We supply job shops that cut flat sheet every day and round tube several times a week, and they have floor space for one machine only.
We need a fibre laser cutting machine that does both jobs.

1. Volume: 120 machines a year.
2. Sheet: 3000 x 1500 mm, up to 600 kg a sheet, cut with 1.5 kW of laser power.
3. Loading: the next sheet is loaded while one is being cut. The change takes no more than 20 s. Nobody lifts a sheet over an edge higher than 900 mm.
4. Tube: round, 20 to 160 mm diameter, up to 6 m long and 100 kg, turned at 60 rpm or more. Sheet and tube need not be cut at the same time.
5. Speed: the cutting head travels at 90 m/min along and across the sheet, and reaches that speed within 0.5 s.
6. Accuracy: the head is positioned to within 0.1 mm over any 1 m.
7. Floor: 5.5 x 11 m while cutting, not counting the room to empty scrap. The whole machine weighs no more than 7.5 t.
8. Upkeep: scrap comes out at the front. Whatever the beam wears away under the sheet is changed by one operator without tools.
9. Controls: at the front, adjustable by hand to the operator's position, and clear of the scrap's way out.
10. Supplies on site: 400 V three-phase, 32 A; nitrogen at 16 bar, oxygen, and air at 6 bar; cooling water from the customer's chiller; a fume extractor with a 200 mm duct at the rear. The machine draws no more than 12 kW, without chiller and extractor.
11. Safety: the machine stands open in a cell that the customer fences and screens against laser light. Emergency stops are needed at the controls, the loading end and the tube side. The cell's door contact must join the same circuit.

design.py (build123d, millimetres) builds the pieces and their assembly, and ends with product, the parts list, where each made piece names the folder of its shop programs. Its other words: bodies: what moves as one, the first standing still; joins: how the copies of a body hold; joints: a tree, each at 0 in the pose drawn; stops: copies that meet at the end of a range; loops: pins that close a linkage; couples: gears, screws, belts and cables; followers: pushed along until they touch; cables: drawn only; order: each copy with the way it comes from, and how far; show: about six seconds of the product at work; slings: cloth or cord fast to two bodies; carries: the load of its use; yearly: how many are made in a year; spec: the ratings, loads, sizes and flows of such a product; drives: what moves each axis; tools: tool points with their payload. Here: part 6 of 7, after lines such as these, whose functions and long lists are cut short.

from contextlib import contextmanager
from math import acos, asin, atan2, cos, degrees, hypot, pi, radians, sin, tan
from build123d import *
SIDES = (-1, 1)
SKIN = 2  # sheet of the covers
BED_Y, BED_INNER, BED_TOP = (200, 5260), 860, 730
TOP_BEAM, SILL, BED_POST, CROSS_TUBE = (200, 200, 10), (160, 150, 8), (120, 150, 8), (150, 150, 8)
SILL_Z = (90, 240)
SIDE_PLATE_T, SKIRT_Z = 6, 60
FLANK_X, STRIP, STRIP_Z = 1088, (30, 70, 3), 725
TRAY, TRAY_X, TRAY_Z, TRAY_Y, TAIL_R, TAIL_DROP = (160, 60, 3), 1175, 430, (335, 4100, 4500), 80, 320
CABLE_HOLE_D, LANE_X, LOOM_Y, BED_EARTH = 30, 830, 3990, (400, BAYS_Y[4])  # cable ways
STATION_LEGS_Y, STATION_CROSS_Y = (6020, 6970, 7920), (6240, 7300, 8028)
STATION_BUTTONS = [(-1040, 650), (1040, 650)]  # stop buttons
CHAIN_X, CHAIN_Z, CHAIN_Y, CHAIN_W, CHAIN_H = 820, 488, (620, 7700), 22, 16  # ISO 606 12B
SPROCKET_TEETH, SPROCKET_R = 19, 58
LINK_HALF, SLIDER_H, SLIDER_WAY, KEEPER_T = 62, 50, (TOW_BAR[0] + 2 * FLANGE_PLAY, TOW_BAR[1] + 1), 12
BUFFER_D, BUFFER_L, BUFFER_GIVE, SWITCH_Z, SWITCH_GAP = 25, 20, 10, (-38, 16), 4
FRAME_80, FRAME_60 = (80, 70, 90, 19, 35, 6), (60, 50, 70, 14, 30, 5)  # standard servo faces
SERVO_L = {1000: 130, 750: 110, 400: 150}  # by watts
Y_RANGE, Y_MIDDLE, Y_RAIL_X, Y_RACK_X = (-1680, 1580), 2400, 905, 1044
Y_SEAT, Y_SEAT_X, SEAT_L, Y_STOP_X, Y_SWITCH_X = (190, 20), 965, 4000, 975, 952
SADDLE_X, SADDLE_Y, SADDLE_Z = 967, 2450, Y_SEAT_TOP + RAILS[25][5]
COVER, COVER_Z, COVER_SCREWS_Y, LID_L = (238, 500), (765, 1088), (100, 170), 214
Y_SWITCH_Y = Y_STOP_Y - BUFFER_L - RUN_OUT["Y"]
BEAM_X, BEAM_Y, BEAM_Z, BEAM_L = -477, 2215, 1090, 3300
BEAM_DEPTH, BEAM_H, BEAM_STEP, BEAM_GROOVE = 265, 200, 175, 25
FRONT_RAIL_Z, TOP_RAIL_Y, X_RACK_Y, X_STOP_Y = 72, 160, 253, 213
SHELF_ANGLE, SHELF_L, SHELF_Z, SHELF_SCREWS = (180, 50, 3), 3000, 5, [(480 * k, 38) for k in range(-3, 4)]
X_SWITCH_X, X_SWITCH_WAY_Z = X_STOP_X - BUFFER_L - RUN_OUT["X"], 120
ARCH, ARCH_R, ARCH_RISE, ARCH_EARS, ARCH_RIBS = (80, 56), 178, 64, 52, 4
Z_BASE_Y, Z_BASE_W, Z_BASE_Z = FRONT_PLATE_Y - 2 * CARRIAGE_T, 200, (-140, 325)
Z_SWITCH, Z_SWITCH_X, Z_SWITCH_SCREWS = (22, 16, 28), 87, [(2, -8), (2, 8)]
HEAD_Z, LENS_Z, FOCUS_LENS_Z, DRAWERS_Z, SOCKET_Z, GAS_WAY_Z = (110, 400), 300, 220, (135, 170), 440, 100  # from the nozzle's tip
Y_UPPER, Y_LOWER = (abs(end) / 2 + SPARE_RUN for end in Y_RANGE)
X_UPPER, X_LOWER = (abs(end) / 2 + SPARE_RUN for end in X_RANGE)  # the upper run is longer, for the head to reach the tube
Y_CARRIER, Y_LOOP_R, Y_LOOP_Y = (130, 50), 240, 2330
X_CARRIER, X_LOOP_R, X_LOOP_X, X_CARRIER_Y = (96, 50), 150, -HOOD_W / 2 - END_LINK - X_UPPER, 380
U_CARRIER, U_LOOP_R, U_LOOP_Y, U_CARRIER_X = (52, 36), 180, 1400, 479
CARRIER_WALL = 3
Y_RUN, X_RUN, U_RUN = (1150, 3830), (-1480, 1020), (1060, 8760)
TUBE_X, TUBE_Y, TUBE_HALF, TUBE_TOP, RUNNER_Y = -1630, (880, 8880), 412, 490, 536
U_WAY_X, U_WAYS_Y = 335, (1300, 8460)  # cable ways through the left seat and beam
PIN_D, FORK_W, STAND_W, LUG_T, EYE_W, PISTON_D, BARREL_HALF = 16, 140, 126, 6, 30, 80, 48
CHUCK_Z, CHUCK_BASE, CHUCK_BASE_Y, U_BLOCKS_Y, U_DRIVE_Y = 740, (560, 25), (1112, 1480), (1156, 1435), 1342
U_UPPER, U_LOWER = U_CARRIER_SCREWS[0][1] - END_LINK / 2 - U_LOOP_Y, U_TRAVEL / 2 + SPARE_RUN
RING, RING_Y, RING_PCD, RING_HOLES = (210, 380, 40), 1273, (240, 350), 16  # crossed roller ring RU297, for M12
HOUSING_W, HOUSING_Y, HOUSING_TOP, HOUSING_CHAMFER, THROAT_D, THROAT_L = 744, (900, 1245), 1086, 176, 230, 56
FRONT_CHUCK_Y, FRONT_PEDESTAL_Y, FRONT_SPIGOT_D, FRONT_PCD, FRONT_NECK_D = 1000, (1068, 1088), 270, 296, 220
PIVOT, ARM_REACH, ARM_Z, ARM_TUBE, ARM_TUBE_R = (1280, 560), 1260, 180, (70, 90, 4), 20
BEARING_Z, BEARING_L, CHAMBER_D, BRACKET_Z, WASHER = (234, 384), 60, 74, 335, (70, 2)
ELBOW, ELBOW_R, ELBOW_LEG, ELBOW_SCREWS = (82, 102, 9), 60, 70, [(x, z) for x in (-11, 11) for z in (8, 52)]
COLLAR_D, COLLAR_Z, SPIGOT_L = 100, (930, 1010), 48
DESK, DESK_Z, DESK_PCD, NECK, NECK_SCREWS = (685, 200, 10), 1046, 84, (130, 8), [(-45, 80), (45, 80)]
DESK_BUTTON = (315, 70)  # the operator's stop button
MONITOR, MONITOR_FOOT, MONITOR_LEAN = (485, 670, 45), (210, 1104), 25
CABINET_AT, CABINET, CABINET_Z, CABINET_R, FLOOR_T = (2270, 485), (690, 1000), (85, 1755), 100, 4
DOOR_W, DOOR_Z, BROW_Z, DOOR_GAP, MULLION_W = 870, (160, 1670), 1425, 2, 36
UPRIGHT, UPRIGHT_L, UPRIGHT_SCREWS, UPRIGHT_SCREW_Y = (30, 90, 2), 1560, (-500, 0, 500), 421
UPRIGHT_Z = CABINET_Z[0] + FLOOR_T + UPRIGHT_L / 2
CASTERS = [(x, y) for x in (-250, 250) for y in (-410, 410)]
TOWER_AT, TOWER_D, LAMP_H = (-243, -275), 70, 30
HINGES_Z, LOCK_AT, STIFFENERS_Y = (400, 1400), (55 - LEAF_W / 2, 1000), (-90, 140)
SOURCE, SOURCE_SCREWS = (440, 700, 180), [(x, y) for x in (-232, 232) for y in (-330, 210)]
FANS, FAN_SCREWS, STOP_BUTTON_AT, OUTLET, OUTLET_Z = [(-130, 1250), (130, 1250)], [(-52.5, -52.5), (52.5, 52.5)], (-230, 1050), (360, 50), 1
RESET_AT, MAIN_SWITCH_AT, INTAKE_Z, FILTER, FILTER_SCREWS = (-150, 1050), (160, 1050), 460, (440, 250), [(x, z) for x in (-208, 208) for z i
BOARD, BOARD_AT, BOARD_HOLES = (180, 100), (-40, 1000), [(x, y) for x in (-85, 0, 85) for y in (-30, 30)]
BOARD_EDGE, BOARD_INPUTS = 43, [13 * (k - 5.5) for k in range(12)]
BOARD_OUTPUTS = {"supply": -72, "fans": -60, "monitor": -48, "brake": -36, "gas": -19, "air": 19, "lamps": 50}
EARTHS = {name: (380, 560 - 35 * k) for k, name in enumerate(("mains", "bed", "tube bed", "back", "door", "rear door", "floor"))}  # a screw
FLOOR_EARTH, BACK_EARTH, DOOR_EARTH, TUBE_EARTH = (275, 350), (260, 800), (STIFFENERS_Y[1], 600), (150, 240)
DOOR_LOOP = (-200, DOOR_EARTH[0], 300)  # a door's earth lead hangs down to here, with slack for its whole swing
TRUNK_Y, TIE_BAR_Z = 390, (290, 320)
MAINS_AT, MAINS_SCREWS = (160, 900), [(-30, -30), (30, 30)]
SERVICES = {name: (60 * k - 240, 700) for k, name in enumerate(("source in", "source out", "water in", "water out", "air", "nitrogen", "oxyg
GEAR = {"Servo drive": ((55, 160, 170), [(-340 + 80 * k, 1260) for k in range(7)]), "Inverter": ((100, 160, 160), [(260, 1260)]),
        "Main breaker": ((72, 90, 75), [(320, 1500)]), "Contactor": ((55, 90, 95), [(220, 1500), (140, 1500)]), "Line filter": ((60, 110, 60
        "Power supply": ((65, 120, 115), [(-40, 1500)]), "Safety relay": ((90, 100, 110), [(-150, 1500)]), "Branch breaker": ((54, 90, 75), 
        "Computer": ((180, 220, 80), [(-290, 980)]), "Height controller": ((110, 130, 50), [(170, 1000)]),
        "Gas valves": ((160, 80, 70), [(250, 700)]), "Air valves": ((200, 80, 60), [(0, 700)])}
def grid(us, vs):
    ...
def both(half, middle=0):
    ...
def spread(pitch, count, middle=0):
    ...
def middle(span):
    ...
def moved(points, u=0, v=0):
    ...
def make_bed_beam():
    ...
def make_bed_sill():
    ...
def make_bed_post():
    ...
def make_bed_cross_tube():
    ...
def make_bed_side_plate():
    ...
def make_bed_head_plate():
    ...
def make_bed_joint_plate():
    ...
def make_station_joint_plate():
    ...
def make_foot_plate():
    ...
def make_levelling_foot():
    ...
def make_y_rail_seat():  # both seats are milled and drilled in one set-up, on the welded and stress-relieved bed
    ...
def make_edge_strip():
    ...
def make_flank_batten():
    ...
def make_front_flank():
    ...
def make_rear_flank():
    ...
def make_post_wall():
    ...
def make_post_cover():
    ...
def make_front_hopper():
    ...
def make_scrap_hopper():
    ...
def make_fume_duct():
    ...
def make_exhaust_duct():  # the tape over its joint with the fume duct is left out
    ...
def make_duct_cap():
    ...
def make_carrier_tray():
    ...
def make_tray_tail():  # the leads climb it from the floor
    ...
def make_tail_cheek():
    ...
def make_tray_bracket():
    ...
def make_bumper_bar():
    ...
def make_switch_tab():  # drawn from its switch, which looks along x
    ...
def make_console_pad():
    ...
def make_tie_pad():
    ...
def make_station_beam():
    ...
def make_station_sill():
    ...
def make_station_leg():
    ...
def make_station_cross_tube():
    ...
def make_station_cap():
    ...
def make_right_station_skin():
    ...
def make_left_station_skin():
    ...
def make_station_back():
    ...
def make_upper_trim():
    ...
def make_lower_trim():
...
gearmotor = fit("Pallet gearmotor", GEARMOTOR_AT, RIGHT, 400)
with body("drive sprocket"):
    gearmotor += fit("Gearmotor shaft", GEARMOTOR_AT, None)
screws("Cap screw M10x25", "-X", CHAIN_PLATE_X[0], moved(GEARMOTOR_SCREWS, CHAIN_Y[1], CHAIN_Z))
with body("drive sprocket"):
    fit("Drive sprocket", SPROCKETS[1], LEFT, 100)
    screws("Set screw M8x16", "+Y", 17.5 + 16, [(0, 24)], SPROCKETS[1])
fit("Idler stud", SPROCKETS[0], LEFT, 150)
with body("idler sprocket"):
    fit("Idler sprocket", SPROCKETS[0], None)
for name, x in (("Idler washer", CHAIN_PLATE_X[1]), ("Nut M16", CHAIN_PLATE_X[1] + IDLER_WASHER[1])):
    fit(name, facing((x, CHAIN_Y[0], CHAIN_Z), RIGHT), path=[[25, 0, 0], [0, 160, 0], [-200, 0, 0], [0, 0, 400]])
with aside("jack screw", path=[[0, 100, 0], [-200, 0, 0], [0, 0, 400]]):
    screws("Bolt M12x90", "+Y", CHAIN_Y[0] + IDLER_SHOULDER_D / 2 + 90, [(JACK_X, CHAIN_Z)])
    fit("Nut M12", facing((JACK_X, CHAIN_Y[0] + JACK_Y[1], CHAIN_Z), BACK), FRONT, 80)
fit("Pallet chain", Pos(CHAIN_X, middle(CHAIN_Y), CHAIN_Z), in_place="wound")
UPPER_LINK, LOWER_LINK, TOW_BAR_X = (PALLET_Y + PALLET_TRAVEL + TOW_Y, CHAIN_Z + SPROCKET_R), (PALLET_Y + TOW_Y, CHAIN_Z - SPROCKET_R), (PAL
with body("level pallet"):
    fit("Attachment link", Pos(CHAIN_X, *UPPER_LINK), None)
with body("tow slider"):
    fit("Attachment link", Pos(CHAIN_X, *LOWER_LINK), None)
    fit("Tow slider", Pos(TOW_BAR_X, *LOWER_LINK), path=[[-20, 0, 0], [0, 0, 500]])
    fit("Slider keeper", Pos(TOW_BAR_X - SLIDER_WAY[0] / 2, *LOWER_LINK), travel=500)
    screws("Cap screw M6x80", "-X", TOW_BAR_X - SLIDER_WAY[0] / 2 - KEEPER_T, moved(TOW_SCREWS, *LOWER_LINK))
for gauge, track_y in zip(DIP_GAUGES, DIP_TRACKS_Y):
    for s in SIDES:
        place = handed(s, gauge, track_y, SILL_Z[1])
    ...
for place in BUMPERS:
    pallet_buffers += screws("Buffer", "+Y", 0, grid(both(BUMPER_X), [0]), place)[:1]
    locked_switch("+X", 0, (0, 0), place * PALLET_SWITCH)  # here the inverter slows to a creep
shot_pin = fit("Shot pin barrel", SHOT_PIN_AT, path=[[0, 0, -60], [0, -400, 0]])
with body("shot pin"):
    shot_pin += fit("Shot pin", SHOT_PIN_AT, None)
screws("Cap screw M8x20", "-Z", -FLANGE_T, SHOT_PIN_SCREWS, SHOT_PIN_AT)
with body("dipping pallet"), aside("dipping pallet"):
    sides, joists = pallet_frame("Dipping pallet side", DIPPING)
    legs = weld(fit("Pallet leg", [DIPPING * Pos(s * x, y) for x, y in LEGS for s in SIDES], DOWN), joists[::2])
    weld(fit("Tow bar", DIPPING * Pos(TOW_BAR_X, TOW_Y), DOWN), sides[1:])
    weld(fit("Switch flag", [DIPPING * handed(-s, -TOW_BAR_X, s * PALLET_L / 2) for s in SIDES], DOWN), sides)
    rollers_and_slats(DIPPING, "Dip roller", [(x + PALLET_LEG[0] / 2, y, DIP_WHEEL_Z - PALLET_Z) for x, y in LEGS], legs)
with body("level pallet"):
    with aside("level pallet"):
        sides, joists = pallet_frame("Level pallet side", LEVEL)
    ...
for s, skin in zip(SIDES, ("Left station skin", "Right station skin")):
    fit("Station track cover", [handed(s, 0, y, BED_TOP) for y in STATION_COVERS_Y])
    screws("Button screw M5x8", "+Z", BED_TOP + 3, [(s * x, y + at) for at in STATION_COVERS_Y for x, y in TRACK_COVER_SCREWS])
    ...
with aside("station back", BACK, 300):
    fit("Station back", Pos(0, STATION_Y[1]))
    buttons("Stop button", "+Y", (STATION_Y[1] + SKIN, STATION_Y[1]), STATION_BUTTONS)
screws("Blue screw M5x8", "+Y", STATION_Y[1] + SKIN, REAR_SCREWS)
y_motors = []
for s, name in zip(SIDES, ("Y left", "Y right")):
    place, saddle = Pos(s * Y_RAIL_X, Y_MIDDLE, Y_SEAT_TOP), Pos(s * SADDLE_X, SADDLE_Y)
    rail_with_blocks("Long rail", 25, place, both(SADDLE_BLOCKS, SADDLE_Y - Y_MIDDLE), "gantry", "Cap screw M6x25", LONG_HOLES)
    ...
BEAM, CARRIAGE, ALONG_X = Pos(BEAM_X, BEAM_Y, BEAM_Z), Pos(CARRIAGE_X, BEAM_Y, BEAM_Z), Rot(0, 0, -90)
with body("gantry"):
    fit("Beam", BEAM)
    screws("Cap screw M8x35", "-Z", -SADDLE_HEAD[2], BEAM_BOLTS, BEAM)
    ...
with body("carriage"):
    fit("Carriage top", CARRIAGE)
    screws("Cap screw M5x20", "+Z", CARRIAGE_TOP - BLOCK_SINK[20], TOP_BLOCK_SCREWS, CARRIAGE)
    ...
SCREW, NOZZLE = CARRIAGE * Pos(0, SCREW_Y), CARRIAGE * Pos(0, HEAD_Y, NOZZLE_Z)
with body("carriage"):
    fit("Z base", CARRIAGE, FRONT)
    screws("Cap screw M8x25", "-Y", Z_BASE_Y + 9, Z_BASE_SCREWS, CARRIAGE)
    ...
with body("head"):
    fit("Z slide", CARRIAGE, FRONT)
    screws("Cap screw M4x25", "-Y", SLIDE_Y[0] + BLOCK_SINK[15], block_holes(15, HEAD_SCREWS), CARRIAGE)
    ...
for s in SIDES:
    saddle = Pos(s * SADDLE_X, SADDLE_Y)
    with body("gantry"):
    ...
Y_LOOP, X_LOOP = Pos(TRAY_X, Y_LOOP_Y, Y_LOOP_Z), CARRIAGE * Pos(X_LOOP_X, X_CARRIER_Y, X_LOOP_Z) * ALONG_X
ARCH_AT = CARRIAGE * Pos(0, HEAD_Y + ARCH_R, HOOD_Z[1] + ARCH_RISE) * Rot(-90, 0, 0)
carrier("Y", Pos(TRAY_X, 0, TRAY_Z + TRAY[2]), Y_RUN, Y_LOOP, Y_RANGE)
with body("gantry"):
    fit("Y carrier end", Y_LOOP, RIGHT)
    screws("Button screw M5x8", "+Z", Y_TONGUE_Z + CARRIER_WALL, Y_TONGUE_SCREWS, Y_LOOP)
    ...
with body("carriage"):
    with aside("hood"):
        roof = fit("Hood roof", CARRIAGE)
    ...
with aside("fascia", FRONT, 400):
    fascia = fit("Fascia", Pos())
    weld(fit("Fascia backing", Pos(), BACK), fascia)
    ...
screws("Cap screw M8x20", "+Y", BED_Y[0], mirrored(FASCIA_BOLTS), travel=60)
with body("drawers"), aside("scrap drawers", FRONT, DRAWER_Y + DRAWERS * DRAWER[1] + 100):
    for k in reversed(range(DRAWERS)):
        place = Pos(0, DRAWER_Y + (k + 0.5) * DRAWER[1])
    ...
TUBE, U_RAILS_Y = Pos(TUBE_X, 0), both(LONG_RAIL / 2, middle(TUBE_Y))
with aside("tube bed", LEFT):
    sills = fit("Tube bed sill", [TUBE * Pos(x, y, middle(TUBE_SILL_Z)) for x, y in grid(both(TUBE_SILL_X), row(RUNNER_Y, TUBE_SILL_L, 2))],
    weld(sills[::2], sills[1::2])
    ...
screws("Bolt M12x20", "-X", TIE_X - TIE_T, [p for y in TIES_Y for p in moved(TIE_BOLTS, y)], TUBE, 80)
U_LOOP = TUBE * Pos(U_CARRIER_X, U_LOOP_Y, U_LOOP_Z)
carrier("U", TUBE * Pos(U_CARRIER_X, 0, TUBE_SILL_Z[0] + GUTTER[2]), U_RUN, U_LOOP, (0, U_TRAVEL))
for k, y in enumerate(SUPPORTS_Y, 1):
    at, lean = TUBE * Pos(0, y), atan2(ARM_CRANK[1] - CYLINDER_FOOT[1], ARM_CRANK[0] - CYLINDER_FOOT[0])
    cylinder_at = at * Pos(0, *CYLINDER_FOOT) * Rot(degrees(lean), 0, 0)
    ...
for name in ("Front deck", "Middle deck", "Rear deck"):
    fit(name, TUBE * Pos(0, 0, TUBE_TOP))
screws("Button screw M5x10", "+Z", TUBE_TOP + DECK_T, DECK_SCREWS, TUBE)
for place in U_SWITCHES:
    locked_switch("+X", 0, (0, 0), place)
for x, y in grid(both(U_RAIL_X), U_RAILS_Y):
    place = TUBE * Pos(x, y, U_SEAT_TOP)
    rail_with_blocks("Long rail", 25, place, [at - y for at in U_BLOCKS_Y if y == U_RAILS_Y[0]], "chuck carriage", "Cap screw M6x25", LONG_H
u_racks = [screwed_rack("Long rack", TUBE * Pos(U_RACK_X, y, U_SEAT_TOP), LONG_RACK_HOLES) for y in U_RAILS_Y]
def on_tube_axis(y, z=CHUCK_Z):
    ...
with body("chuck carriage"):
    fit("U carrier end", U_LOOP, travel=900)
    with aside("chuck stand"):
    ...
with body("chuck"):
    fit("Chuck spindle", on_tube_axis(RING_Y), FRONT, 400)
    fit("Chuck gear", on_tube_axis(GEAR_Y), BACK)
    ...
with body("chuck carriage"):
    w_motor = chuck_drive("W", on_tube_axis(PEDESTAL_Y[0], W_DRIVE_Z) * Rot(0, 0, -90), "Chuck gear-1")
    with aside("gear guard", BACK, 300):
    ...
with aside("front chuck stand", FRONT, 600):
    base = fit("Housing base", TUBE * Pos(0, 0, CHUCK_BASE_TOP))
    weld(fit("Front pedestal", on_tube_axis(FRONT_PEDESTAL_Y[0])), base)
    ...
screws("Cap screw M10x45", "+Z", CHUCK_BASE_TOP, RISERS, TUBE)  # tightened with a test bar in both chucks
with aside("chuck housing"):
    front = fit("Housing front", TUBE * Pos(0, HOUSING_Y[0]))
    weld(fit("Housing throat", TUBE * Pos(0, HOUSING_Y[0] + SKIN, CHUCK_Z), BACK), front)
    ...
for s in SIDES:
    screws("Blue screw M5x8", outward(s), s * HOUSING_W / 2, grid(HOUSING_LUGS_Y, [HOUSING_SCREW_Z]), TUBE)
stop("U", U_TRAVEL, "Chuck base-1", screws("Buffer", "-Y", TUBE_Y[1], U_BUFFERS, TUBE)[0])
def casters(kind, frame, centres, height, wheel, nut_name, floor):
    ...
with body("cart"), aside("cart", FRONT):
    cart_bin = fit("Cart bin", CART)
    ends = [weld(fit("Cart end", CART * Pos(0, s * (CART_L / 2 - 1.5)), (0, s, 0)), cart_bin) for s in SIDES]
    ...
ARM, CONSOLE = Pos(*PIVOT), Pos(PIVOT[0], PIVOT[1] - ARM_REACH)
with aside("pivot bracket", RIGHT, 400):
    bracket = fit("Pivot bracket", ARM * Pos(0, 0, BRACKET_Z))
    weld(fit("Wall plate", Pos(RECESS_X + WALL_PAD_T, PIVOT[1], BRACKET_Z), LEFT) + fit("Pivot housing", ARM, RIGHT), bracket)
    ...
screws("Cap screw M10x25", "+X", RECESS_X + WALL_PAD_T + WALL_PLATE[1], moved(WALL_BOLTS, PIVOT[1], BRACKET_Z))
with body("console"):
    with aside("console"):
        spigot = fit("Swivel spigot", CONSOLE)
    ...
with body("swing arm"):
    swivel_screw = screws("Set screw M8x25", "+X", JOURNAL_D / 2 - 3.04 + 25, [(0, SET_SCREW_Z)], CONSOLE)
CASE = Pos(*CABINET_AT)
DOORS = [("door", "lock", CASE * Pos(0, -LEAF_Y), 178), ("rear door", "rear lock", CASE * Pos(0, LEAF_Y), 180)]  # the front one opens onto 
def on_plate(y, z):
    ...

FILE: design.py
with body("cabinet"), aside("cabinet", RIGHT):
    cabinet_floor = fit("Cabinet floor", CASE * Pos(0, 0, CABINET_Z[0]))
    rivet_nuts(cabinet_floor, "+Z", CABINET_Z[0] + FLOOR_T, [*SOURCE_SCREWS, FLOOR_EARTH], CASE)
    earth_screws("+Z", CABINET_Z[0] + FLOOR_T, [FLOOR_EARTH], CASE)
    uprights = weld(fit("Cabinet upright", [CASE * handed(end, end * x, end * (CABINET_Y - UPRIGHT[1] / 2), UPRIGHT_Z) for x in both(CABINET_X - UPRIGHT[0] / 2) for end in SIDES]), cabinet_floor)
    rivet_nuts(uprights[2:], "+X", CABINET_X, SIDE_SCREWS, CASE)
    rivet_nuts(uprights[2:], "-X", CABINET_X - UPRIGHT[0], SIDE_SCREWS, CASE)
    rivet_nuts(uprights[::2], "-Y", -CABINET_Y, END_SCREWS, CASE)
    rivet_nuts(uprights[1::2], "+Y", CABINET_Y, END_SCREWS, CASE)
    door_post = weld(fit("Cabinet upright", CASE * Pos(UPRIGHT[0] / 2 - CABINET_X, 0, UPRIGHT_Z)), cabinet_floor)
    sides = [weld(fit("Cabinet side", CASE * Pos(s * (CABINET_X + SKIN / 2), 0), (s, 0, 0)), uprights[1 + s:3 + s])[0] for s in SIDES]
    weld(fit("Cabinet roof", CASE, travel=400), sides)
    weld(fit("Cabinet plinth", CASE * Pos(0, -CABINET_Y - SKIN / 2), FRONT), sides)
    weld(fit("Door mullion", CASE * Pos(-CABINET_X - SKIN / 2, 0), LEFT), door_post, sides[:1])
    casters("Cabinet", CASE, CASTERS, CABINET_Z[0], 75, "Nut M12", FLOOR_T)
    for leaf, lock, place, opening in DOORS:
        lock_at = place * facing((-CABINET[0] / 2, *LOCK_AT), LEFT, FRONT)
        with body(leaf), aside(leaf, LEFT, 100):
            door = fit("Cabinet door", place * Pos(-CABINET_X - SKIN / 2, 0))
            stiffeners = weld(fit("Door stiffener", [place * Pos(10 - CABINET_X, y, middle(DOOR_Z)) for y in STIFFENERS_Y], RIGHT), door)
            rivet_nuts(stiffeners[1:], "+X", 20 - CABINET_X, [DOOR_EARTH], place)
            earth_screws("+X", 20 - CABINET_X, [DOOR_EARTH], place)
        for z in HINGES_Z:
            weld(fit("Hinge pin half", place * Pos(*DOOR_AXIS, z), LEFT), ["Door mullion-1"] if leaf == "door" else sides[:1])
            with body(leaf):
                weld(fit("Hinge eye half", place * Pos(*DOOR_AXIS, z), None), door)
        with body(leaf):
            fit("Lock housing", lock_at, LEFT, 60)
        with body(lock):
            fit("Lock handle", lock_at, None)
        with body(leaf):
            screws("Thin nut M24", "-Z", -SKIN, [(0, 0)], lock_at, 100)
        with body(lock):
            fit("Lock cam", lock_at, RIGHT, 100)
            screws("Button screw M5x10", "-Z", CAM_Z[0], [(0, 0)], lock_at, 100)
        joint(leaf, "hinge", "cabinet", leaf, (place * Pos(*DOOR_AXIS, HINGES_Z[0])).position, DOWN, (0, opening), after={lock: 90}, holds_by="hand")
        joint(lock, "hinge", leaf, lock, lock_at.position, LEFT, holds_by="hand")  # stops inside the lock keep it to a quarter turn
    fit("Tower base", CASE * Pos(*TOWER_AT, CABINET_Z[1]))
    for k, colour in enumerate(("Blue", "Green", "Amber", "Red")):
        fit(f"{colour} lamp", CASE * Pos(*TOWER_AT, CABINET_Z[1] + TOWER_STEM + k * LAMP_H), None)
    fit("Tower cap", CASE * Pos(*TOWER_AT, CABINET_Z[1] + TOWER_STEM + 4 * LAMP_H), None)
    screws("Thin nut M24", "-Z", CABINET_Z[1] - SKIN, [TOWER_AT], CASE, 200)
    fit("Laser source", CASE * Pos(0, 0, CABINET_Z[0] + FLOOR_T), path=[[0, 0, 30], [0, 1000, 0]])
    screws("Button screw M5x8", "+Z", CABINET_Z[0] + FLOOR_T + SKIN, SOURCE_SCREWS, CASE)
    with aside("mounting plate", path=[[-60, 0, 0], [0, 0, -190], [0, 1000, 0]]):
        plate = fit("Mounting plate", CASE * Pos(PLATE_X, 0))
        join("press", fit("Standoff M3x12", [on_plate(*p) * Pos(0, 0, -PLATE_T) for p in moved(BOARD_HOLES, *BOARD_AT)], RIGHT, 20), plate)  # self-clinching, drawn without their heads
        rivet_nuts(plate, "-X", PLATE_X, PLATE_NUTS, CASE)
        fit("Terminal board", on_plate(*BOARD_AT) * Pos(0, 0, 12 - PLATE_T), LEFT)
        screws("Cap screw M3x8", "+Z", 13.6 - PLATE_T, BOARD_HOLES, on_plate(*BOARD_AT))
        for name, (_, places) in GEAR.items():
            fit(name, [on_plate(*p) for p in places], LEFT)
            screws("Button screw M5x8", "-X", PLATE_X - SKIN, gear_screws(name), CASE)
        earth_screws("-X", PLATE_X, EARTHS.values(), CASE)
    screws("Button screw M5x8", "-X", PLATE_X, SIDE_SCREWS, CASE, 250)
    with aside("cabinet back", BACK, 100):
        back = fit("Cabinet back", CASE * Pos(0, CABINET_Y + SKIN / 2))
        weld(fit("Cable tie bar", CASE, FRONT), back)
        screws("Button screw M5x10", "+Y", CABINET[1] / 2, [BACK_EARTH], CASE)
        screws("Nut M5", "-Y", CABINET_Y, [BACK_EARTH], CASE)
        rivet_nuts(back, "+Y", CABINET[1] / 2, moved(MAINS_SCREWS, *MAINS_AT) + moved(MAINS_SCREWS, *MAIN_SWITCH_AT) + moved(FILTER_SCREWS, v=INTAKE_Z), CASE)
        fit("Outlet grommet", CASE * Pos(0, CABINET_Y + SKIN / 2, OUTLET_Z), BACK, 20)
        fit("Cabinet fan", [CASE * Pos(x, CABINET_Y, z) for x, z in FANS], FRONT)
        screws("White screw M5x10", "+Y", CABINET[1] / 2, [p for fan in FANS for p in moved(FAN_SCREWS, *fan)], CASE)
        for name, (x, z) in (("Mains inlet", MAINS_AT), ("Main switch", MAIN_SWITCH_AT)):
            fit(name, CASE * Pos(x, CABINET[1] / 2, z), BACK)
            screws("Button screw M5x10", "+Y", CABINET[1] / 2 + 4, moved(MAINS_SCREWS, x, z), CASE)
        fit("Intake filter", CASE * Pos(0, CABINET[1] / 2, INTAKE_Z), BACK)
        screws("Button screw M5x14", "+Y", CABINET[1] / 2 + 6, moved(FILTER_SCREWS, v=INTAKE_Z), CASE)
        screws("Hose coupling", "+Y", CABINET[1] / 2, SERVICES.values(), CASE, 40)
        screws("Nut M12", "-Y", CABINET_Y, SERVICES.values(), CASE, 40)
        for name, at in (("Stop button", STOP_BUTTON_AT), ("Reset button", RESET_AT)):
            buttons(name, "+Y", (CABINET[1] / 2, CABINET_Y), [at], CASE)
    screws("White screw M5x8", "+Y", CABINET[1] / 2, END_SCREWS, CASE)
    fit("Cabinet front", CASE * Pos(0, -CABINET_Y - SKIN / 2), FRONT)
    screws("Blue screw M5x8", "-Y", -CABINET[1] / 2, END_SCREWS, CASE)
    fit("Cabinet panel", CASE * Pos(CABINET_X + SKIN / 2, 0), RIGHT)
    screws("Blue screw M5x8", "+X", CABINET[0] / 2, SIDE_SCREWS, CASE)
joint("cabinet", "slide", "frame", "cabinet", CASE.position, RIGHT, (0, 300), loose=True)  # stands on braked casters, and rolls as far as its leads allow


# ---- Cables and hoses. A way is a list of corners: (body, point, bend radius or None).
# 400 V 32 A: inlet, main switch, main breaker, two contactors in series, then a 16 A breaker each for the inverter (5 A; pallet motor and its brake, 12 mm cable), the servo drives and the laser source (8 A).
# 230 V 3 x 16 A: seven servo drives over the three phases; each feeds one motor (Y left, Y right, X, Z, U, W, V) and reads its encoder by a 10 mm hybrid cable of 1.5 mm2.
# 24 V 10 A, 9 A used: main breaker, fused line filter, power supply; computer, height controller, safety relay and terminal board.
# Terminal board: twelve limit switches in (5 mm cables); Z brake (through the Z motor's cable), gas valves, air valves, lamps, fans and monitor out. Without current, the chucks grip and the shot pin is in.
# Computer: the drives' bus, the laser's signals, the oxygen valve's 0 to 10 V, the monitor's video, the shot pin's sensors, and valve, stroke sensor and rod lock of each tube support.
# Height controller: nozzle sensor and focus stepper (8 mm cable).
# Stop: five buttons (console, chuck housing, both rear corners of the loading station, cabinet) lie in series on both channels of the safety relay (6 mm cables); the site's fence goes into the same loop.
# At once the relay opens the laser's interlock, the gas valves' lead and the computer's stop input, on which all axes brake. After 0.5 s it opens safe torque off of drives and inverter,
# the Z brake's lead and both contactors. Only the reset button, through the contactors' mirror contacts, closes it again.
# Earth: from the inlet to the mounting plate, and from there to the cabinet's floor, back and doors and to both beds; motors through their cables.
CABLES = []
BLACK_LEAD, GREY_LEAD, SERVO_LEAD, EARTH_LEAD, HOSE = "black rubber", "dark grey plastic", "black plastic", "green plastic", "#22304a plastic"
FLOOR_Z, UNDER_SKIRT_Z, LAYERS = 13, SKIRT_Z - 8, both(5.5)
CARRIERS = {"Y": ("frame", "gantry", Y_LOOP, Y_LOOP_R, Y_LOWER, Y_UPPER), "X": ("gantry", "carriage", X_LOOP, X_LOOP_R, X_LOWER, X_UPPER), "U": ("frame", "chuck carriage", U_LOOP, U_LOOP_R, U_LOWER, U_UPPER)}


def on(name, *points, frame=Pos()):
    """Corners on one body; a fourth number is the bend's radius."""
    return [(name, (frame * Pos(*p[:3])).position, p[3] if len(p) > 3 else None) for p in map(tuple, points)]


def cable(d, finish, corners, bend=None):
    names, points, radii = zip(*corners)
    legs = [b - a for a, b in zip(points, points[1:])]
    ways = [leg.normalized() for leg in legs]
    halves = [radians(a.get_angle(b)) / 2 for a, b in zip(ways, ways[1:])]
    wanted = [0, *[(r or bend or 4 * d) * tan(half) for r, half in zip(radii[1:], halves)], 0]
    through = [(names[0], points[0], ways[0])]
    for k, half in enumerate(halves, 1):
        if half > 0.001:
            before, after = ways[k - 1:k + 1]
            reach = wanted[k] * min(1, *[legs[j].length / (wanted[j] + wanted[j + 1]) for j in (k - 1, k)])
            crown = [(names[k], points[k] + (after - before).normalized() * reach * tan(half / 2), (before + after).normalized())] * (half > 0.4)
            through += [(names[k], points[k] - before * reach, before), *crown, (names[k], points[k] + after * reach, after)]
    through.append((names[-1], points[-1], ways[-1]))
    through = [p for p, q in zip(through, [*through[1:], None]) if not q or (q[1] - p[1]).length > 0.5]
    CABLES.append({"d": d, "finish": finish, "through": [[name, [round(v, 2) for v in p], [round(v, 4) for v in way]] for name, p, way in through]})


def strand(loom, u, v):
    """One cable's way in a loom: u is measured along x where the loom begins."""
    ways = [(b[1] - a[1]).normalized() for a, b in zip(loom, loom[1:])]
    off, corners = Vector(u, 0, 0) + ways[0].cross(Vector(RIGHT)) * v, []
    for (name, point, radius), before, after in zip(loom, [ways[0], *ways], [*ways, ways[-1]]):
        lean = off.dot(after) / (1 + before.dot(after))
        corners.append((name, point + off - before * lean, radius and radius - off.dot(after) / before.cross(after).length))
        off -= (before + after) * lean
    return corners


def plug(name, place, free=45):
    """The last straight into a socket that looks along the place's z."""
    return on(name, (0, 0, free), (0, 0, 0), frame=place)

def motor_plug(name, motor, free=45):
    piece, number = motor[0].rsplit("-", 1)
    watts = int(piece.split()[-1])
    return plug(name, PLACES[piece][int(number) - 1] * facing((0, (FRAME_60 if watts == 400 else FRAME_80)[0] / 2 + 10, SERVO_L[watts] - 13), BACK), free)


def switch_plug(name, number):
    return plug(name, PLACES["Limit switch"][number] * facing((0, 0, SWITCH_Z[0]), DOWN), 22)


def button_plug(name, number):
    return plug(name, PLACES["Stop button"][number] * facing((0, 0, -45), DOWN), 30)


def terminal(name, end=-1, along=0, unit=0):
    """A terminal at the upper (1) or lower (-1) end of a unit on the mounting plate."""
    (_, height, depth), places = GEAR[name]
    return (on_plate(*places[unit]) * Pos(along, end * (height / 2 - 5), depth - 14)).position


def board_terminal(x, edge=1):
    return (on_plate(*BOARD_AT) * Pos(BOARD_OUTPUTS.get(x, x), edge * BOARD_EDGE, 13.6 - PLATE_T)).position


def from_plate(point, x=CABINET_AT[0] + 90):
    return on("cabinet", point, (x, point.Y, point.Z))


def on_back(at, inside):
    return plug("cabinet", CASE * facing((at[0], CABINET[1] / 2 - inside, at[1]), FRONT), 70)


def on_source(x, y, free=70):
    return plug("cabinet", CASE * Pos(x, y, CABINET_Z[0] + FLOOR_T + SOURCE[2]), free)


def trunk(x, to):
    """From inside the cabinet, through its outlet and over the floor to the side of the bed."""
    return [*on("cabinet", (x, TRUNK_Y, 600), (x, TRUNK_Y, OUTLET_Z, 100), frame=CASE), *on("frame", (x, 610, OUTLET_Z, 150), (x, 770, FLOOR_Z, 150), (x, 900, FLOOR_Z, 200), frame=CASE),
            *on("frame", (*to, FLOOR_Z, 200))]


def u_turn(name, place, radius):
    """Through a carrier's loop, from its lower run to its upper."""
    return on(name, (0, -radius, -radius, radius), (0, -radius, radius, radius), frame=place)


def carried(axis):
    """Through a carrier, from its fixed end to its moving end."""
    fixed, moving, place, radius, lower, upper = CARRIERS[axis]
    return on(fixed, (0, lower, -radius), frame=place) + u_turn(f"{axis} bend", place, radius) + on(moving, (0, upper, radius), frame=place)


def led(d, finish, start, loom, slot, tail, bend=None):
    """From a terminal or a plug in the cabinet, along a loom."""
    way = strand(loom, *slot)
    cable(d, finish, [*(start[::-1] if isinstance(start, list) else from_plate(start, way[0][1].X)), *way, *tail], bend)


# Inside the cabinet
EARTH = {name: (on_plate(*at) * Pos(5, 0, 1)).position for name, at in EARTHS.items()}
safe_outputs, stop_inputs = ([terminal("Safety relay", end, x) for x in spread(8, 10)] for end in (1, -1))
for d, one, other in [
    (12, terminal("Main breaker", along=15), terminal("Contactor", 1)), (6, terminal("Main breaker", along=-15), terminal("Line filter", 1)),
    (6, terminal("Line filter"), terminal("Power supply", 1)), (12, terminal("Contactor"), terminal("Contactor", 1, unit=1)), (12, terminal("Contactor", unit=1), terminal("Branch breaker", 1, -15)),
    *[(12, terminal("Branch breaker", 1, 15, k), terminal("Branch breaker", 1, 0, k + 1)) for k in range(2)],
    (10, terminal("Branch breaker"), terminal("Inverter", 1, -25)), (10, terminal("Branch breaker", unit=1), terminal("Servo drive", 1, -15, 6)),
    *[(8, terminal("Servo drive", 1, 10, k + 1), terminal("Servo drive", 1, -10, k)) for k in range(6)],
    *[(5, terminal("Servo drive", -1, 18, k + 1), terminal("Servo drive", -1, -18, k)) for k in range(6)],
    (5, terminal("Computer", 1, 60), terminal("Servo drive", -1, 18)), (5, terminal("Servo drive", -1, -18, 6), terminal("Inverter", -1, 30)),
    (5, terminal("Computer", -1, -60), terminal("Height controller", -1, 30)), (8, terminal("Computer", 1, -60), board_terminal(0, 0)),
    (5, terminal("Power supply", along=22), stop_inputs.pop()), (5, terminal("Power supply", along=8), terminal("Computer", 1)),
    (6, terminal("Power supply", along=-8), board_terminal("supply")), (5, terminal("Power supply", along=-22), terminal("Height controller", 1)),
    *[(5, safe_outputs.pop(), end) for end in (terminal("Contactor", 1, 18), terminal("Contactor", 1, 18, 1), terminal("Servo drive", 1, 20), terminal("Computer", 1, 30))],
    *[(5, terminal("Servo drive", 1, -20, k), terminal("Servo drive", 1, 20, k + 1)) for k in range(6)], (5, terminal("Servo drive", 1, -20, 6), terminal("Inverter", 1, 30)),
    *[(5, safe_outputs.pop(), end) for end in (board_terminal("brake"), terminal("Servo drive", -1, 10, 3), board_terminal("gas"), terminal("Gas valves", 1))],
    (5, board_terminal("air"), terminal("Air valves", 1)), (5, terminal("Computer", -1, -30), terminal("Air valves", 1, 40)),
    (5, terminal("Computer", -1, -45), terminal("Gas valves", 1, 40)),
]:
    cable(d, GREY_LEAD, from_plate(one) + from_plate(other)[::-1])
cable(14, BLACK_LEAD, on_back(MAINS_AT, 30)[::-1] + on_back((MAIN_SWITCH_AT[0], MAIN_SWITCH_AT[1] - 12), 60))
cable(14, BLACK_LEAD, from_plate(terminal("Main breaker", 1)) + on_back((MAIN_SWITCH_AT[0], MAIN_SWITCH_AT[1] + 12), 60))
cable(5, EARTH_LEAD, from_plate(EARTH["mains"]) + on_back((MAINS_AT[0], MAINS_AT[1] - 15), 30))
cable(5, EARTH_LEAD, from_plate(EARTH["back"]) + on_back(BACK_EARTH, 10))
for leaf, _, place, _ in DOORS:
    cable(5, EARTH_LEAD, from_plate(EARTH[leaf]) + on("cabinet", DOOR_LOOP, frame=place) + plug(leaf, place * facing((21 - CABINET_X, DOOR_EARTH[0] + 5, DOOR_EARTH[1]), RIGHT), 70))
cable(5, EARTH_LEAD, from_plate(EARTH["floor"]) + plug("cabinet", CASE * Pos(FLOOR_EARTH[0] - 5, FLOOR_EARTH[1], CABINET_Z[0] + FLOOR_T + 1), 70))
cable(10, BLACK_LEAD, from_plate(terminal("Branch breaker", unit=2)) + on_source(90, 250))
cable(6, GREY_LEAD, from_plate(terminal("Computer")) + on_source(90, -290))
cable(6, GREY_LEAD, from_plate(safe_outputs.pop()) + on_source(90, -250))
for at in (STOP_BUTTON_AT, RESET_AT):
    cable(6, GREY_LEAD, from_plate(stop_inputs.pop()) + on_back(at, 45))
cable(6, GREY_LEAD, from_plate(board_terminal("lamps")) + plug("cabinet", CASE * facing((*TOWER_AT, CABINET_Z[1] + TOWER_STEM), DOWN), 200))
for x, z in FANS:
    cable(4, GREY_LEAD, from_plate(board_terminal("fans")) + on_back((x, z), 38))
for name, unit, along in (("oxygen", "Gas valves", -50), ("nitrogen", "Gas valves", -20), ("air", "Air valves", -85)):
    cable(10, HOSE, from_plate(terminal(unit, along=along)) + on_back(SERVICES[name], 26))
for name, x in (("source in", -190), ("source out", -150)):
    cable(10, HOSE, on_source(x, 250)[::-1] + on_back(SERVICES[name], 26))

# To the gantry: up the tray's tail, along the tray, through the Y carrier and onto the shelf behind the beam
TRAY_RUN_Z, SHELF_RUN_Z, SHELF_RUN_Y = Y_LOOP_Z - Y_LOOP_R, BEAM_Z + X_LOOP_Z - X_LOOP_R, BEAM_Y + X_CARRIER_Y
RISE_R, SHELF_END, ON_SHELF = (SHELF_RUN_Z - Y_LOOP_Z - Y_LOOP_R) / 2, BEAM_X + SHELF_L / 2, BEAM_Z + SHELF_Z + SHELF_ANGLE[2] + 6
CLIMB = TRAY_RUN_Z - TRAY_Z
GANTRY_LOOM = [*trunk(100, (TRAY_X, 4250)), *on("frame", *[(TRAY_X, TRAY_Y[2] + CLIMB, z, TAIL_R + CLIMB) for z in (FLOOR_Z, TRAY_RUN_Z)]), *carried("Y"),
               *on("gantry", *[(TRAY_X, Y_LOOP_Y + Y_TONGUE[0] + RISE_R, z, RISE_R) for z in (Y_LOOP_Z + Y_LOOP_R, SHELF_RUN_Z)], (TRAY_X, SHELF_RUN_Y, SHELF_RUN_Z, 140), (SHELF_END, SHELF_RUN_Y, SHELF_RUN_Z))]
CARRIAGE_LOOM = [*GANTRY_LOOM[:-1], *carried("X"), *on("carriage", (-90, *WINDOW), frame=CARRIAGE)]
ARCH_LOOM = [*on("head", (0, ARCH_DROP + 10, -ARCH_R), frame=ARCH_AT), *u_turn("head", ARCH_AT, ARCH_R), *on("carriage", (0, 85, ARCH_R), frame=ARCH_AT)][::-1]
slots, inputs = grid(spread(21, 6), LAYERS), [board_terminal(x, -1) for x in BOARD_INPUTS]
slots.sort(key=lambda slot: strand(GANTRY_LOOM, *slot)[-1][1].Y)
for k, s in enumerate(SIDES):
    socket, notch_y, beside = motor_plug("gantry", y_motors[k], 35), SADDLE_Y + COVER[1] / 2 - 16, SHELF_RUN_Y + 59
    along = on("gantry", (800, beside, ON_SHELF), (-700, beside, ON_SHELF), (-820, notch_y, SHELF_RUN_Z)) * (s < 0)
    led(10, SERVO_LEAD, terminal("Servo drive", unit=k), GANTRY_LOOM, slots.pop(), [*along, *on("gantry", *[(socket[0][1].X, notch_y, z) for z in (SHELF_RUN_Z, socket[0][1].Z)]), *socket])
    x, y, z = BEAM_X + s * X_SWITCH_X, BEAM_Y + BEAM_DEPTH + 30, BEAM_Z + X_SWITCH_WAY_Z
    along = on("gantry", (950, y, ON_SHELF)) * (s < 0)
    led(5, GREY_LEAD, inputs.pop(), GANTRY_LOOM, slots.pop(0), [*along, *on("gantry", (x, y, ON_SHELF), (x, y, z), (x, BEAM_Y + X_STOP_Y, z)), switch_plug("gantry", 6 + k)[1]])
# The armoured fibre bends nowhere tighter than the X carrier. It has a loop of its own behind the saddle, tied to the loom at both ends, and sweeps round the back of the X motor into the arch.
FIBRE_R, FIBRE_FALL, FIBRE_SWEEP_X, FIBRE_ARCH_X, FIBRE_ARCH_Z = X_LOOP_R, (50, 270), 93, 28, 485
fibre = [(name, point, radius and max(radius, FIBRE_R)) for name, point, radius in strand(CARRIAGE_LOOM[:-1], *slots.pop(-2))]
rise = next(k for k, corner in enumerate(CARRIAGE_LOOM) if corner[2] == RISE_R)
low, high, window = fibre[rise][1], fibre[rise + 1][1], fibre[-1][1] - CARRIAGE.position
fibre[rise:rise + 2] = on("gantry", (0, FIBRE_R, 0), (0, FIBRE_R, 2 * FIBRE_R), (0, -FIBRE_FALL[0], 2 * FIBRE_R), (0, -FIBRE_FALL[1], high.Z - low.Z), frame=Pos(low.X, Y_LOOP_Y + Y_TONGUE[0], low.Z))
fibre += on("carriage", (FIBRE_SWEEP_X, window.Y, window.Z), (FIBRE_ARCH_X, ARCH_LEGS[1][1], FIBRE_ARCH_Z), frame=CARRIAGE) + strand(ARCH_LOOM, FIBRE_ARCH_X, 0)[1:2] + ARCH_LOOM[2:]
cable(8, BLACK_LEAD, on_source(100, 0, 330)[::-1] + fibre + plug("head", NOZZLE * Pos(0, 0, SOCKET_Z), 25), FIBRE_R)
past_motor = on("carriage", (-90, 250, WINDOW[1]), frame=CARRIAGE)
led(10, SERVO_LEAD, terminal("Servo drive", unit=2), CARRIAGE_LOOM, slots.pop(), motor_plug("carriage", x_motor))
led(10, SERVO_LEAD, terminal("Servo drive", unit=3), CARRIAGE_LOOM, slots.pop(), past_motor + motor_plug("carriage", z_motor))
u, v = slots.pop()
for (x, z), side in zip(Z_SWITCHES, SIDES):
    y, top = Z_BASE_Y - Z_SWITCH[1] / 2, z + Z_SWITCH[2] / 2
    down = [(x + 30, y, 380), (x + 30, y, top + 90), (x, y, top + 30)] if side < 0 else [(x, y, 380)]
    led(5, GREY_LEAD, inputs.pop(), CARRIAGE_LOOM, (u + 3 * side, v), past_motor + on("carriage", (-80, 120, WINDOW[1]), (x, 20, 380), *down, (x, y, top), frame=CARRIAGE))
HEAD_LEADS = {"gas": (10, HOSE, terminal("Gas valves", along=40)), "control": (8, BLACK_LEAD, terminal("Height controller")),
              **{name: (6, HOSE, on_back(SERVICES[name], 26)) for name in ("water in", "water out")}}
for name, (x, y) in HEAD_PORTS.items():
    led(*HEAD_LEADS[name], CARRIAGE_LOOM, slots.pop(), past_motor + strand(ARCH_LOOM, x, -y / 2) + plug("head", NOZZLE * Pos(x, y, HEAD_Z[1] + 16), 25))

# To the beds, on the floor under them and behind the scrap drawers
BED_LOOM = [*trunk(-70, (FLANK_X, LOOM_Y)), *on("frame", (300, LOOM_Y, FLOOR_Z))]
slots = grid(spread(11.5, 17), LAYERS)


def over_floor(d, finish, start, tail, detour=0):
    """Along the tube bed, the bed's middle or a lane beside the drawers, and across to the foot of the tail's first corner; a detour comes to it along y."""
    slot, foot = slots.pop(), tail[0][1]
    x = TUBE_X + 170 + slot[0] / 2 if foot.X < -FLANK_X else slot[0] if foot.Y > LOOM_Y else (LANE_X + slot[0] / 3) * (1 if foot.X > 0 else -1)
    z = strand(BED_LOOM, *slot)[-1][1].Z
    corners = [(x, foot.Y + 2 * detour, z), *[(foot.X, foot.Y + detour, z)] * (detour != 0), *[(foot.X, foot.Y, z)] * (foot.Z > 2 * FLOOR_Z)]
    led(d, finish, start, [*BED_LOOM[:-1], *on("frame", (x, LOOM_Y, FLOOR_Z))], slot, on("frame", *corners) + tail)


def up_to_seat(y, top, u=0, v=0):
    """Up inside the tube bed, and through its left beam and seat."""
    return on("frame", (-200, y + v, 280 + u), (u - U_WAY_X, y + v, 280 + u), (u - U_WAY_X, y + v, top), frame=TUBE)


for k, (s, end) in enumerate(grid(SIDES, SIDES)):
    y = Y_MIDDLE + end * Y_SWITCH_Y
    over_floor(5, GREY_LEAD, inputs.pop(), on("frame", (s * (BED_INNER + SILL[0] / 2), y, 300), (s * Y_SWITCH_X, y, 450)) + switch_plug("frame", 2 + k))
FRONT_WAY_Y = BED_Y[0] + 12
for k, below in enumerate(([(-LANE_X, FRONT_WAY_Y, 300)], [(LANE_X, STATION_CROSS_Y[2] - 90, 300)])):
    socket = plug("frame", PLACES["Limit switch"][k] * facing((0, 0, SWITCH_Z[0]), DOWN), 18)
    over_floor(5, GREY_LEAD, inputs.pop(), on("frame", *below, socket[0][1] - Vector(0, 0, 150)) + socket, (200, -200)[k])
for k, y in enumerate(U_WAYS_Y):
    socket = switch_plug("frame", 8 + k)
    over_floor(5, GREY_LEAD, inputs.pop(), up_to_seat(y, socket[0][1].Z, -7, -7) + socket)
for k, (x, z) in enumerate(STATION_BUTTONS):
    socket = button_plug("frame", k)
    over_floor(6, GREY_LEAD, stop_inputs.pop(), on("frame", (x, socket[0][1].Y, z / 2)) + socket)
over_floor(12, BLACK_LEAD, terminal("Inverter"), on("frame", (-600, 0, 140), (-460, 0, 70), (-300, 0, 70), frame=GEARMOTOR_AT))
over_floor(5, EARTH_LEAD, EARTH["tube bed"], plug("frame", TUBE * facing((TUBE_EARTH[0], TUBE_Y[0] + 6, TUBE_EARTH[1]), BACK), 210))
over_floor(5, EARTH_LEAD, EARTH["bed"], plug("frame", facing((BED_EARTH[0], BED_EARTH[1] + 6.5, SILL_Z[1] + 4), BACK), 120))
air_ports = [terminal("Air valves", along=x) for x in spread(16, 10, 10)]
for d, finish, start, x, z in ((6, HOSE, air_ports.pop(), -12, -25), (6, HOSE, air_ports.pop(), 0, -85), (5, GREY_LEAD, terminal("Computer", -1, 20), 12, -55)):
    socket = plug("frame", SHOT_PIN_AT * facing((x, -27, z), FRONT), SHOT_PIN_Y - 27 - FRONT_WAY_Y)
    over_floor(d, finish, start, on("frame", (x + 24 - LANE_X, FRONT_WAY_Y, 280 - x), (x, FRONT_WAY_Y, 280 - x)) + socket, 200)
for k, place in enumerate(PLACES["Cylinder barrel"], 1):
    over_floor(6, HOSE, air_ports.pop(), on(f"barrel {k}", (10, -60, BARREL_HALF + 25), (10, 45, BARREL_HALF + 25), (10, 45, BARREL_HALF), frame=place))
    over_floor(6, HOSE, air_ports.pop(), on(f"barrel {k}", (0, 175, -100), (0, 175, -BARREL_HALF), frame=place))
    over_floor(5, GREY_LEAD, terminal("Computer", -1, 20 + 15 * k), on(f"barrel {k}", (-25, 175, -100), (-25, 175, -BARREL_HALF), frame=place))
OUT_Z = middle((COLLAR_Z[1] + WASHER[1], DESK_Z))
to_monitor = [on("console", (x, 330, OUT_Z), frame=CONSOLE) + plug("console", CONSOLE * SCREEN * facing((x, 120, -MONITOR[2]), DOWN)) for x in both(12, 100)]
to_button = on("console", (150, 150, OUT_Z), (220, DESK_BUTTON[1], DESK_Z - 65), frame=CONSOLE) + button_plug("console", 3)
for u, start, tail in zip(spread(5.5, 3), (board_terminal("monitor"), terminal("Computer", -1, 70), stop_inputs.pop()), [*to_monitor, to_button]):  # 24 V; video and touch; stop
    over_floor(5.5, BLACK_LEAD, start, [
        *on("frame", (-330, 130, UNDER_SKIRT_Z), (-150, 130, UNDER_SKIRT_Z), (-150, 130, BRACKET_Z), (-150, 0, BRACKET_Z), (-80, 0, BRACKET_Z + 10), (0, 0, BRACKET_Z + 10), frame=ARM * Pos(u, u)),
        *on("swing arm", (u, 0, ARM_Z + 5, 26), (u, -ARM_REACH, ARM_Z + 5, ELBOW_R), frame=ARM), *on("console", (u, 0, OUT_Z, 24), (u, 120, OUT_Z), frame=CONSOLE), *tail])

# To the front chuck, and in at the back of its housing
socket = motor_plug("frame", v_motor, 30)
over_floor(10, SERVO_LEAD, terminal("Servo drive", unit=6), up_to_seat(U_WAYS_Y[0], 590, 5, 6) + socket)
for (u, v), z, turn in (((7, -5), 610, 220), ((0, -9), 620, 205), ((-8, 3), 630, None)):
    way_in = up_to_seat(U_WAYS_Y[0], z, u, v) + on("frame", (-270, HOUSING_Y[1] + 25, z), (-270, 1170, z), frame=TUBE)
    if turn:
        over_floor(6, HOSE, air_ports.pop(), way_in + plug("frame", on_tube_axis(FRONT_PEDESTAL_Y[1] + 7) * Rot(0, 0, turn) * facing((FRONT_SPIGOT_D / 2, 0, 0), RIGHT), 50))
    else:
        over_floor(6, GREY_LEAD, stop_inputs.pop(), way_in + button_plug("frame", 2))

# To the rear chuck: back under the gutter, through the U carrier and onto the carriage
GUTTER_RUN_Z, socket = U_LOOP_Z - U_LOOP_R, motor_plug("chuck carriage", u_motor, 30)
CHUCK_LOOM = [*on("frame", (U_CARRIER_X, LOOM_Y + 400, FLOOR_Z), *[(U_CARRIER_X, U_RUN[1] + 60, z, (GUTTER_RUN_Z - FLOOR_Z) / 2) for z in (FLOOR_Z, GUTTER_RUN_Z)], frame=TUBE), *carried("U"),
              *on("chuck carriage", *[(x, CHUCK_BASE_Y[1] + 55, z, 50) for x, z in ((U_CARRIER_X, U_LOOP_Z + U_LOOP_R), (U_CARRIER_X, socket[0][1].Z), (U_DRIVE[0], socket[0][1].Z))],
                  (U_DRIVE[0], CHUCK_BASE_Y[1] - 25, socket[0][1].Z), frame=TUBE)]
past_pedestal = on("chuck carriage", (240, 1400, 800), (240, 1290, 800), frame=TUBE)
over_floor(10, SERVO_LEAD, terminal("Servo drive", unit=4), strand(CHUCK_LOOM, 5.5, 0) + socket)
over_floor(10, SERVO_LEAD, terminal("Servo drive", unit=5), strand(CHUCK_LOOM, -5.5, 0) + past_pedestal + motor_plug("chuck carriage", w_motor, 110))
for u, turn in ((15, 15), (-15, 30)):
    over_floor(6, HOSE, air_ports.pop(), strand(CHUCK_LOOM, u, 0) + past_pedestal[:1] + plug("chuck carriage", on_tube_axis(RING_Y - 7.5) * Rot(0, 0, turn) * facing((RING[1] / 2, 0, 0), RIGHT), 70))

for axis, (width, height) in (("Y", Y_CARRIER), ("X", X_CARRIER), ("U", U_CARRIER)):
    fixed, moving, place, radius, lower, upper = CARRIERS[axis]
    d = height - 2 * CARRIER_WALL
    for x in spread((width - height) / 2, 3):
        for name, run, z in ((fixed, lower, -radius), (moving, upper, radius)):
            cable(d, "black plastic", on(f"{axis} bend", (x, 0, z), frame=place) + on(name, (x, run, z), frame=place))

UPPER_Z, LOWER_Z = UPPER_LINK[1], LOWER_LINK[1]

cable(12, "blackened steel", on("level pallet", (CHAIN_X, UPPER_LINK[0] + LINK_HALF, UPPER_Z)) + on("drive sprocket", (CHAIN_X, CHAIN_Y[1], UPPER_Z)))
cable(12, "blackened steel", on("level pallet", (CHAIN_X, UPPER_LINK[0] - LINK_HALF, UPPER_Z)) + u_turn("frame", Pos(CHAIN_X, CHAIN_Y[0], CHAIN_Z), SPROCKET_R)[::-1] + on("tow slider", (CHAIN_X, LOWER_LINK[0] - LINK_HALF, LOWER_Z)))


def placed(name, piece):
    return [place * piece for place in PLACES[name]]


if __name__ == "__main__":
    assembly = Compound(children=[
        *placed("Bed sill", make_bed_sill()),  # Bed sill
        *placed("Bed cross tube", make_bed_cross_tube()),  # Bed cross tube
        *placed("Foot plate", make_foot_plate()),  # Foot plate
        *placed("Front hopper", make_front_hopper()),  # Front hopper
        *placed("Scrap hopper", make_scrap_hopper()),  # Scrap hopper
        *placed("Dip stand", make_dip_stand()),  # Dip stand
        *placed("Fume duct", make_fume_duct()),  # Fume duct
        *placed("Duct cap", make_duct_cap()),  # Duct cap
        *placed("Bed post", make_bed_post()),  # Bed post
        *placed("Tensioner plate", make_tensioner_plate()),  # Tensioner plate
        *placed("Tension lug", make_tension_lug()),  # Tension lug
        *placed("Guide post", make_guide_post()),  # Guide post
        *placed("Bed chain guide", make_bed_chain_guide()),  # Bed chain guide
        *placed("Bed beam", make_bed_beam()),  # Bed beam
        *placed("Bumper bar", make_bumper_bar()),  # Bumper bar
        *placed("Switch tab", make_switch_tab()),  # Switch tab
        *placed("Shot pin plate", make_shot_pin_plate()),  # Shot pin plate
        *placed("Bed head plate", make_bed_head_plate()),  # Bed head plate
        *placed("Bed joint plate", make_bed_joint_plate()),  # Bed joint plate
        *placed("Y rail seat", make_y_rail_seat()),  # Y rail seat
        *placed("Bed track", make_bed_track()),  # Bed track
        *placed("Bed track cover", make_bed_track_cover()),  # Bed track cover
        *placed("Bed side plate", make_bed_side_plate()),  # Bed side plate
        *placed("Flank batten", make_flank_batten()),  # Flank batten
        *placed("Rivet nut", make_rivet_nut()),  # Rivet nut
        *placed("Edge strip", make_edge_strip()),  # Edge strip
        *placed("Post wall", make_post_wall()),  # Post wall
        *placed("Post cover", make_post_cover()),  # Post cover
        *placed("Tie pad", make_tie_pad()),  # Tie pad
        *placed("Console pad", make_console_pad()),  # Console pad
        *placed("Tray bracket", make_tray_bracket()),  # Tray bracket
        *placed("Carrier tray", make_carrier_tray()),  # Carrier tray
        *placed("Tray tail", make_tray_tail()),  # Tray tail
        *placed("Tail cheek", make_tail_cheek()),  # Tail cheek
        *placed("Cable bush", make_cable_bush()),  # Cable bush
        *placed("Levelling foot", make_levelling_foot()),  # Levelling foot
        *placed("Station sill", make_station_sill()),  # Station sill
        *placed("Station cross tube", make_station_cross_tube()),  # Station cross tube
        *placed("Station chain guide", make_station_chain_guide()),  # Station chain guide
        *placed("Exhaust duct", make_exhaust_duct()),  # Exhaust duct
        *placed("Gearmotor plate", make_gearmotor_plate()),  # Gearmotor plate
        *placed("Station leg", make_station_leg()),  # Station leg
        *placed("Station beam", make_station_beam()),  # Station beam
        *placed("Station joint plate", make_station_joint_plate()),  # Station joint plate
        *placed("Station track", make_station_track()),  # Station track
        *placed("Station cap", make_station_cap()),  # Station cap
        *placed("Front flank", make_front_flank()),  # Front flank
        *placed("Rear flank", make_rear_flank()),  # Rear flank
        *placed("Pallet gearmotor", make_pallet_gearmotor()),  # Pallet gearmotor
        *placed("Gearmotor shaft", make_gearmotor_shaft()),  # Gearmotor shaft
        *placed("Drive sprocket", make_drive_sprocket()),  # Drive sprocket
        *placed("Idler stud", make_idler_stud()),  # Idler stud
        *placed("Idler sprocket", make_idler_sprocket()),  # Idler sprocket
        *placed("Idler washer", make_idler_washer()),  # Idler washer
        *placed("Pallet chain", make_pallet_chain()),  # Pallet chain
        *placed("Attachment link", make_attachment_link()),  # Attachment link
        *placed("Tow slider", make_tow_slider()),  # Tow slider
        *placed("Slider keeper", make_slider_keeper()),  # Slider keeper
        *placed("Dip track", make_dip_track()),  # Dip track
        *placed("Dip track lug", make_dip_track_lug()),  # Dip track lug
        *placed("Buffer", make_buffer()),  # Buffer
        *placed("Limit switch", make_limit_switch()),  # Limit switch
        *placed("Switch nut", make_switch_nut()),  # Switch nut
        *placed("Shot pin barrel", make_shot_pin_barrel()),  # Shot pin barrel
        *placed("Shot pin", make_shot_pin()),  # Shot pin
        *placed("Dipping pallet side", make_dipping_pallet_side()),  # Dipping pallet side
        *placed("Pallet end", make_pallet_end()),  # Pallet end
        *placed("Pallet joist", make_pallet_joist()),  # Pallet joist
        *placed("Slat comb", make_slat_comb()),  # Slat comb
        *placed("Pallet leg", make_pallet_leg()),  # Pallet leg
        *placed("Tow bar", make_tow_bar()),  # Tow bar
        *placed("Switch flag", make_switch_flag()),  # Switch flag
        *placed("Axle sleeve", make_axle_sleeve()),  # Axle sleeve
        *placed("Dip roller", make_dip_roller()),  # Dip roller
        *placed("Slat", make_slat()),  # Slat
        *placed("Level pallet side", make_level_pallet_side()),  # Level pallet side
        *placed("Tow spacer", make_tow_spacer()),  # Tow spacer
        *placed("Tow arm", make_tow_arm()),  # Tow arm
        *placed("Track roller", make_track_roller()),  # Track roller
        *placed("Station track cover", make_station_track_cover()),  # Station track cover
        *placed("Left station skin", make_left_station_skin()),  # Left station skin
        *placed("Upper trim", make_upper_trim()),  # Upper trim
        *placed("Lower trim", make_lower_trim()),  # Lower trim
        *placed("Right station skin", make_right_station_skin()),  # Right station skin
        *placed("Station back", make_station_back()),  # Station back
        *placed("Stop button", make_stop_button()),  # Stop button
        *placed("Ring nut", make_ring_nut()),  # Ring nut
        *placed("Long rail", make_long_rail()),  # Long rail
        *placed("Guide block 25", make_guide_block_25()),  # Guide block 25
        *placed("Long rack", make_long_rack()),  # Long rack
        *placed("End stop", make_end_stop()),  # End stop
        *placed("Left saddle foot", make_left_saddle_foot()),  # Left saddle foot
        *placed("Saddle foot", make_saddle_foot()),  # Saddle foot
        *placed("Saddle column", make_saddle_column()),  # Saddle column
        *placed("Saddle head", make_saddle_head()),  # Saddle head
        *placed("Reducer case 5", make_reducer_case_5()),  # Reducer case 5
        *placed("Reducer output 5", make_reducer_output_5()),  # Reducer output 5
        *placed("Reducer input 5", make_reducer_input_5()),  # Reducer input 5
        *placed("Servo rotor 1000", make_servo_rotor_1000()),  # Servo rotor 1000
        *placed("Servo stator 1000", make_servo_stator_1000()),  # Servo stator 1000
        *placed("Rack pinion", make_rack_pinion()),  # Rack pinion
        *placed("Beam", make_beam()),  # Beam
        *placed("X rail", make_x_rail()),  # X rail
        *placed("Guide block 20", make_guide_block_20()),  # Guide block 20
        *placed("X rack", make_x_rack()),  # X rack
        *placed("Carriage top", make_carriage_top()),  # Carriage top
        *placed("Carriage front", make_carriage_front()),  # Carriage front
        *placed("X motor plate", make_x_motor_plate()),  # X motor plate
        *placed("Servo rotor 750", make_servo_rotor_750()),  # Servo rotor 750
        *placed("Servo stator 750", make_servo_stator_750()),  # Servo stator 750
        *placed("Z base", make_z_base()),  # Z base
        *placed("Z rail", make_z_rail()),  # Z rail
        *placed("Guide block 15", make_guide_block_15()),  # Guide block 15
        *placed("Fixed bearing block", make_fixed_bearing_block()),  # Fixed bearing block
        *placed("Floating bearing block", make_floating_bearing_block()),  # Floating bearing block
        *placed("Ball screw", make_ball_screw()),  # Ball screw
        *placed("Ball nut", make_ball_nut()),  # Ball nut
        *placed("Nut block", make_nut_block()),  # Nut block
        *placed("Coupling", make_coupling()),  # Coupling
        *placed("Z motor plate", make_z_motor_plate()),  # Z motor plate
        *placed("Servo stator 400", make_servo_stator_400()),  # Servo stator 400
        *placed("Servo rotor 400", make_servo_rotor_400()),  # Servo rotor 400
        *placed("Z limit switch", make_z_limit_switch()),  # Z limit switch
        *placed("Z slide", make_z_slide()),  # Z slide
        *placed("Z carrier bracket", make_z_carrier_bracket()),  # Z carrier bracket
        *placed("Head body", make_head_body()),  # Head body
        *placed("Lens pair", make_lens_pair()),  # Lens pair
        *placed("Glass drawer", make_glass_drawer()),  # Glass drawer
        *placed("Cover glass", make_cover_glass()),  # Cover glass
        *placed("Upper cover glass", make_upper_cover_glass()),  # Upper cover glass
        *placed("Nozzle ceramic", make_nozzle_ceramic()),  # Nozzle ceramic
        *placed("Locking ring", make_locking_ring()),  # Locking ring
        *placed("Lens carrier", make_lens_carrier()),  # Lens carrier
        *placed("Nozzle", make_nozzle()),  # Nozzle
        *placed("Saddle cover", make_saddle_cover()),  # Saddle cover
        *placed("Saddle lid", make_saddle_lid()),  # Saddle lid
        *placed("Bellows", make_bellows()),  # Bellows
        *placed("Bellows end plate", make_bellows_end_plate()),  # Bellows end plate
        *placed("Bellows frame", make_bellows_frame()),  # Bellows frame
        *placed("Y carrier bracket", make_y_carrier_bracket()),  # Y carrier bracket
        *placed("Y carrier run", make_y_carrier_run()),  # Y carrier run
        *placed("Y carrier loop", make_y_carrier_loop()),  # Y carrier loop
        *placed("Y carrier end", make_y_carrier_end()),  # Y carrier end
        *placed("Carrier shelf", make_carrier_shelf()),  # Carrier shelf
        *placed("X carrier run", make_x_carrier_run()),  # X carrier run
        *placed("X carrier loop", make_x_carrier_loop()),  # X carrier loop
        *placed("Cap end", make_cap_end()),  # Cap end
        *placed("Cap shell", make_cap_shell()),  # Cap shell
        *placed("Cap panel", make_cap_panel()),  # Cap panel
        *placed("Hood roof", make_hood_roof()),  # Hood roof
        *placed("Left hood side", make_left_hood_side()),  # Left hood side
        *placed("Beam sleeve", make_beam_sleeve()),  # Beam sleeve
        *placed("Right hood side", make_right_hood_side()),  # Right hood side
        *placed("Arch foot", make_arch_foot()),  # Arch foot
        *placed("Cable arch", make_cable_arch()),  # Cable arch
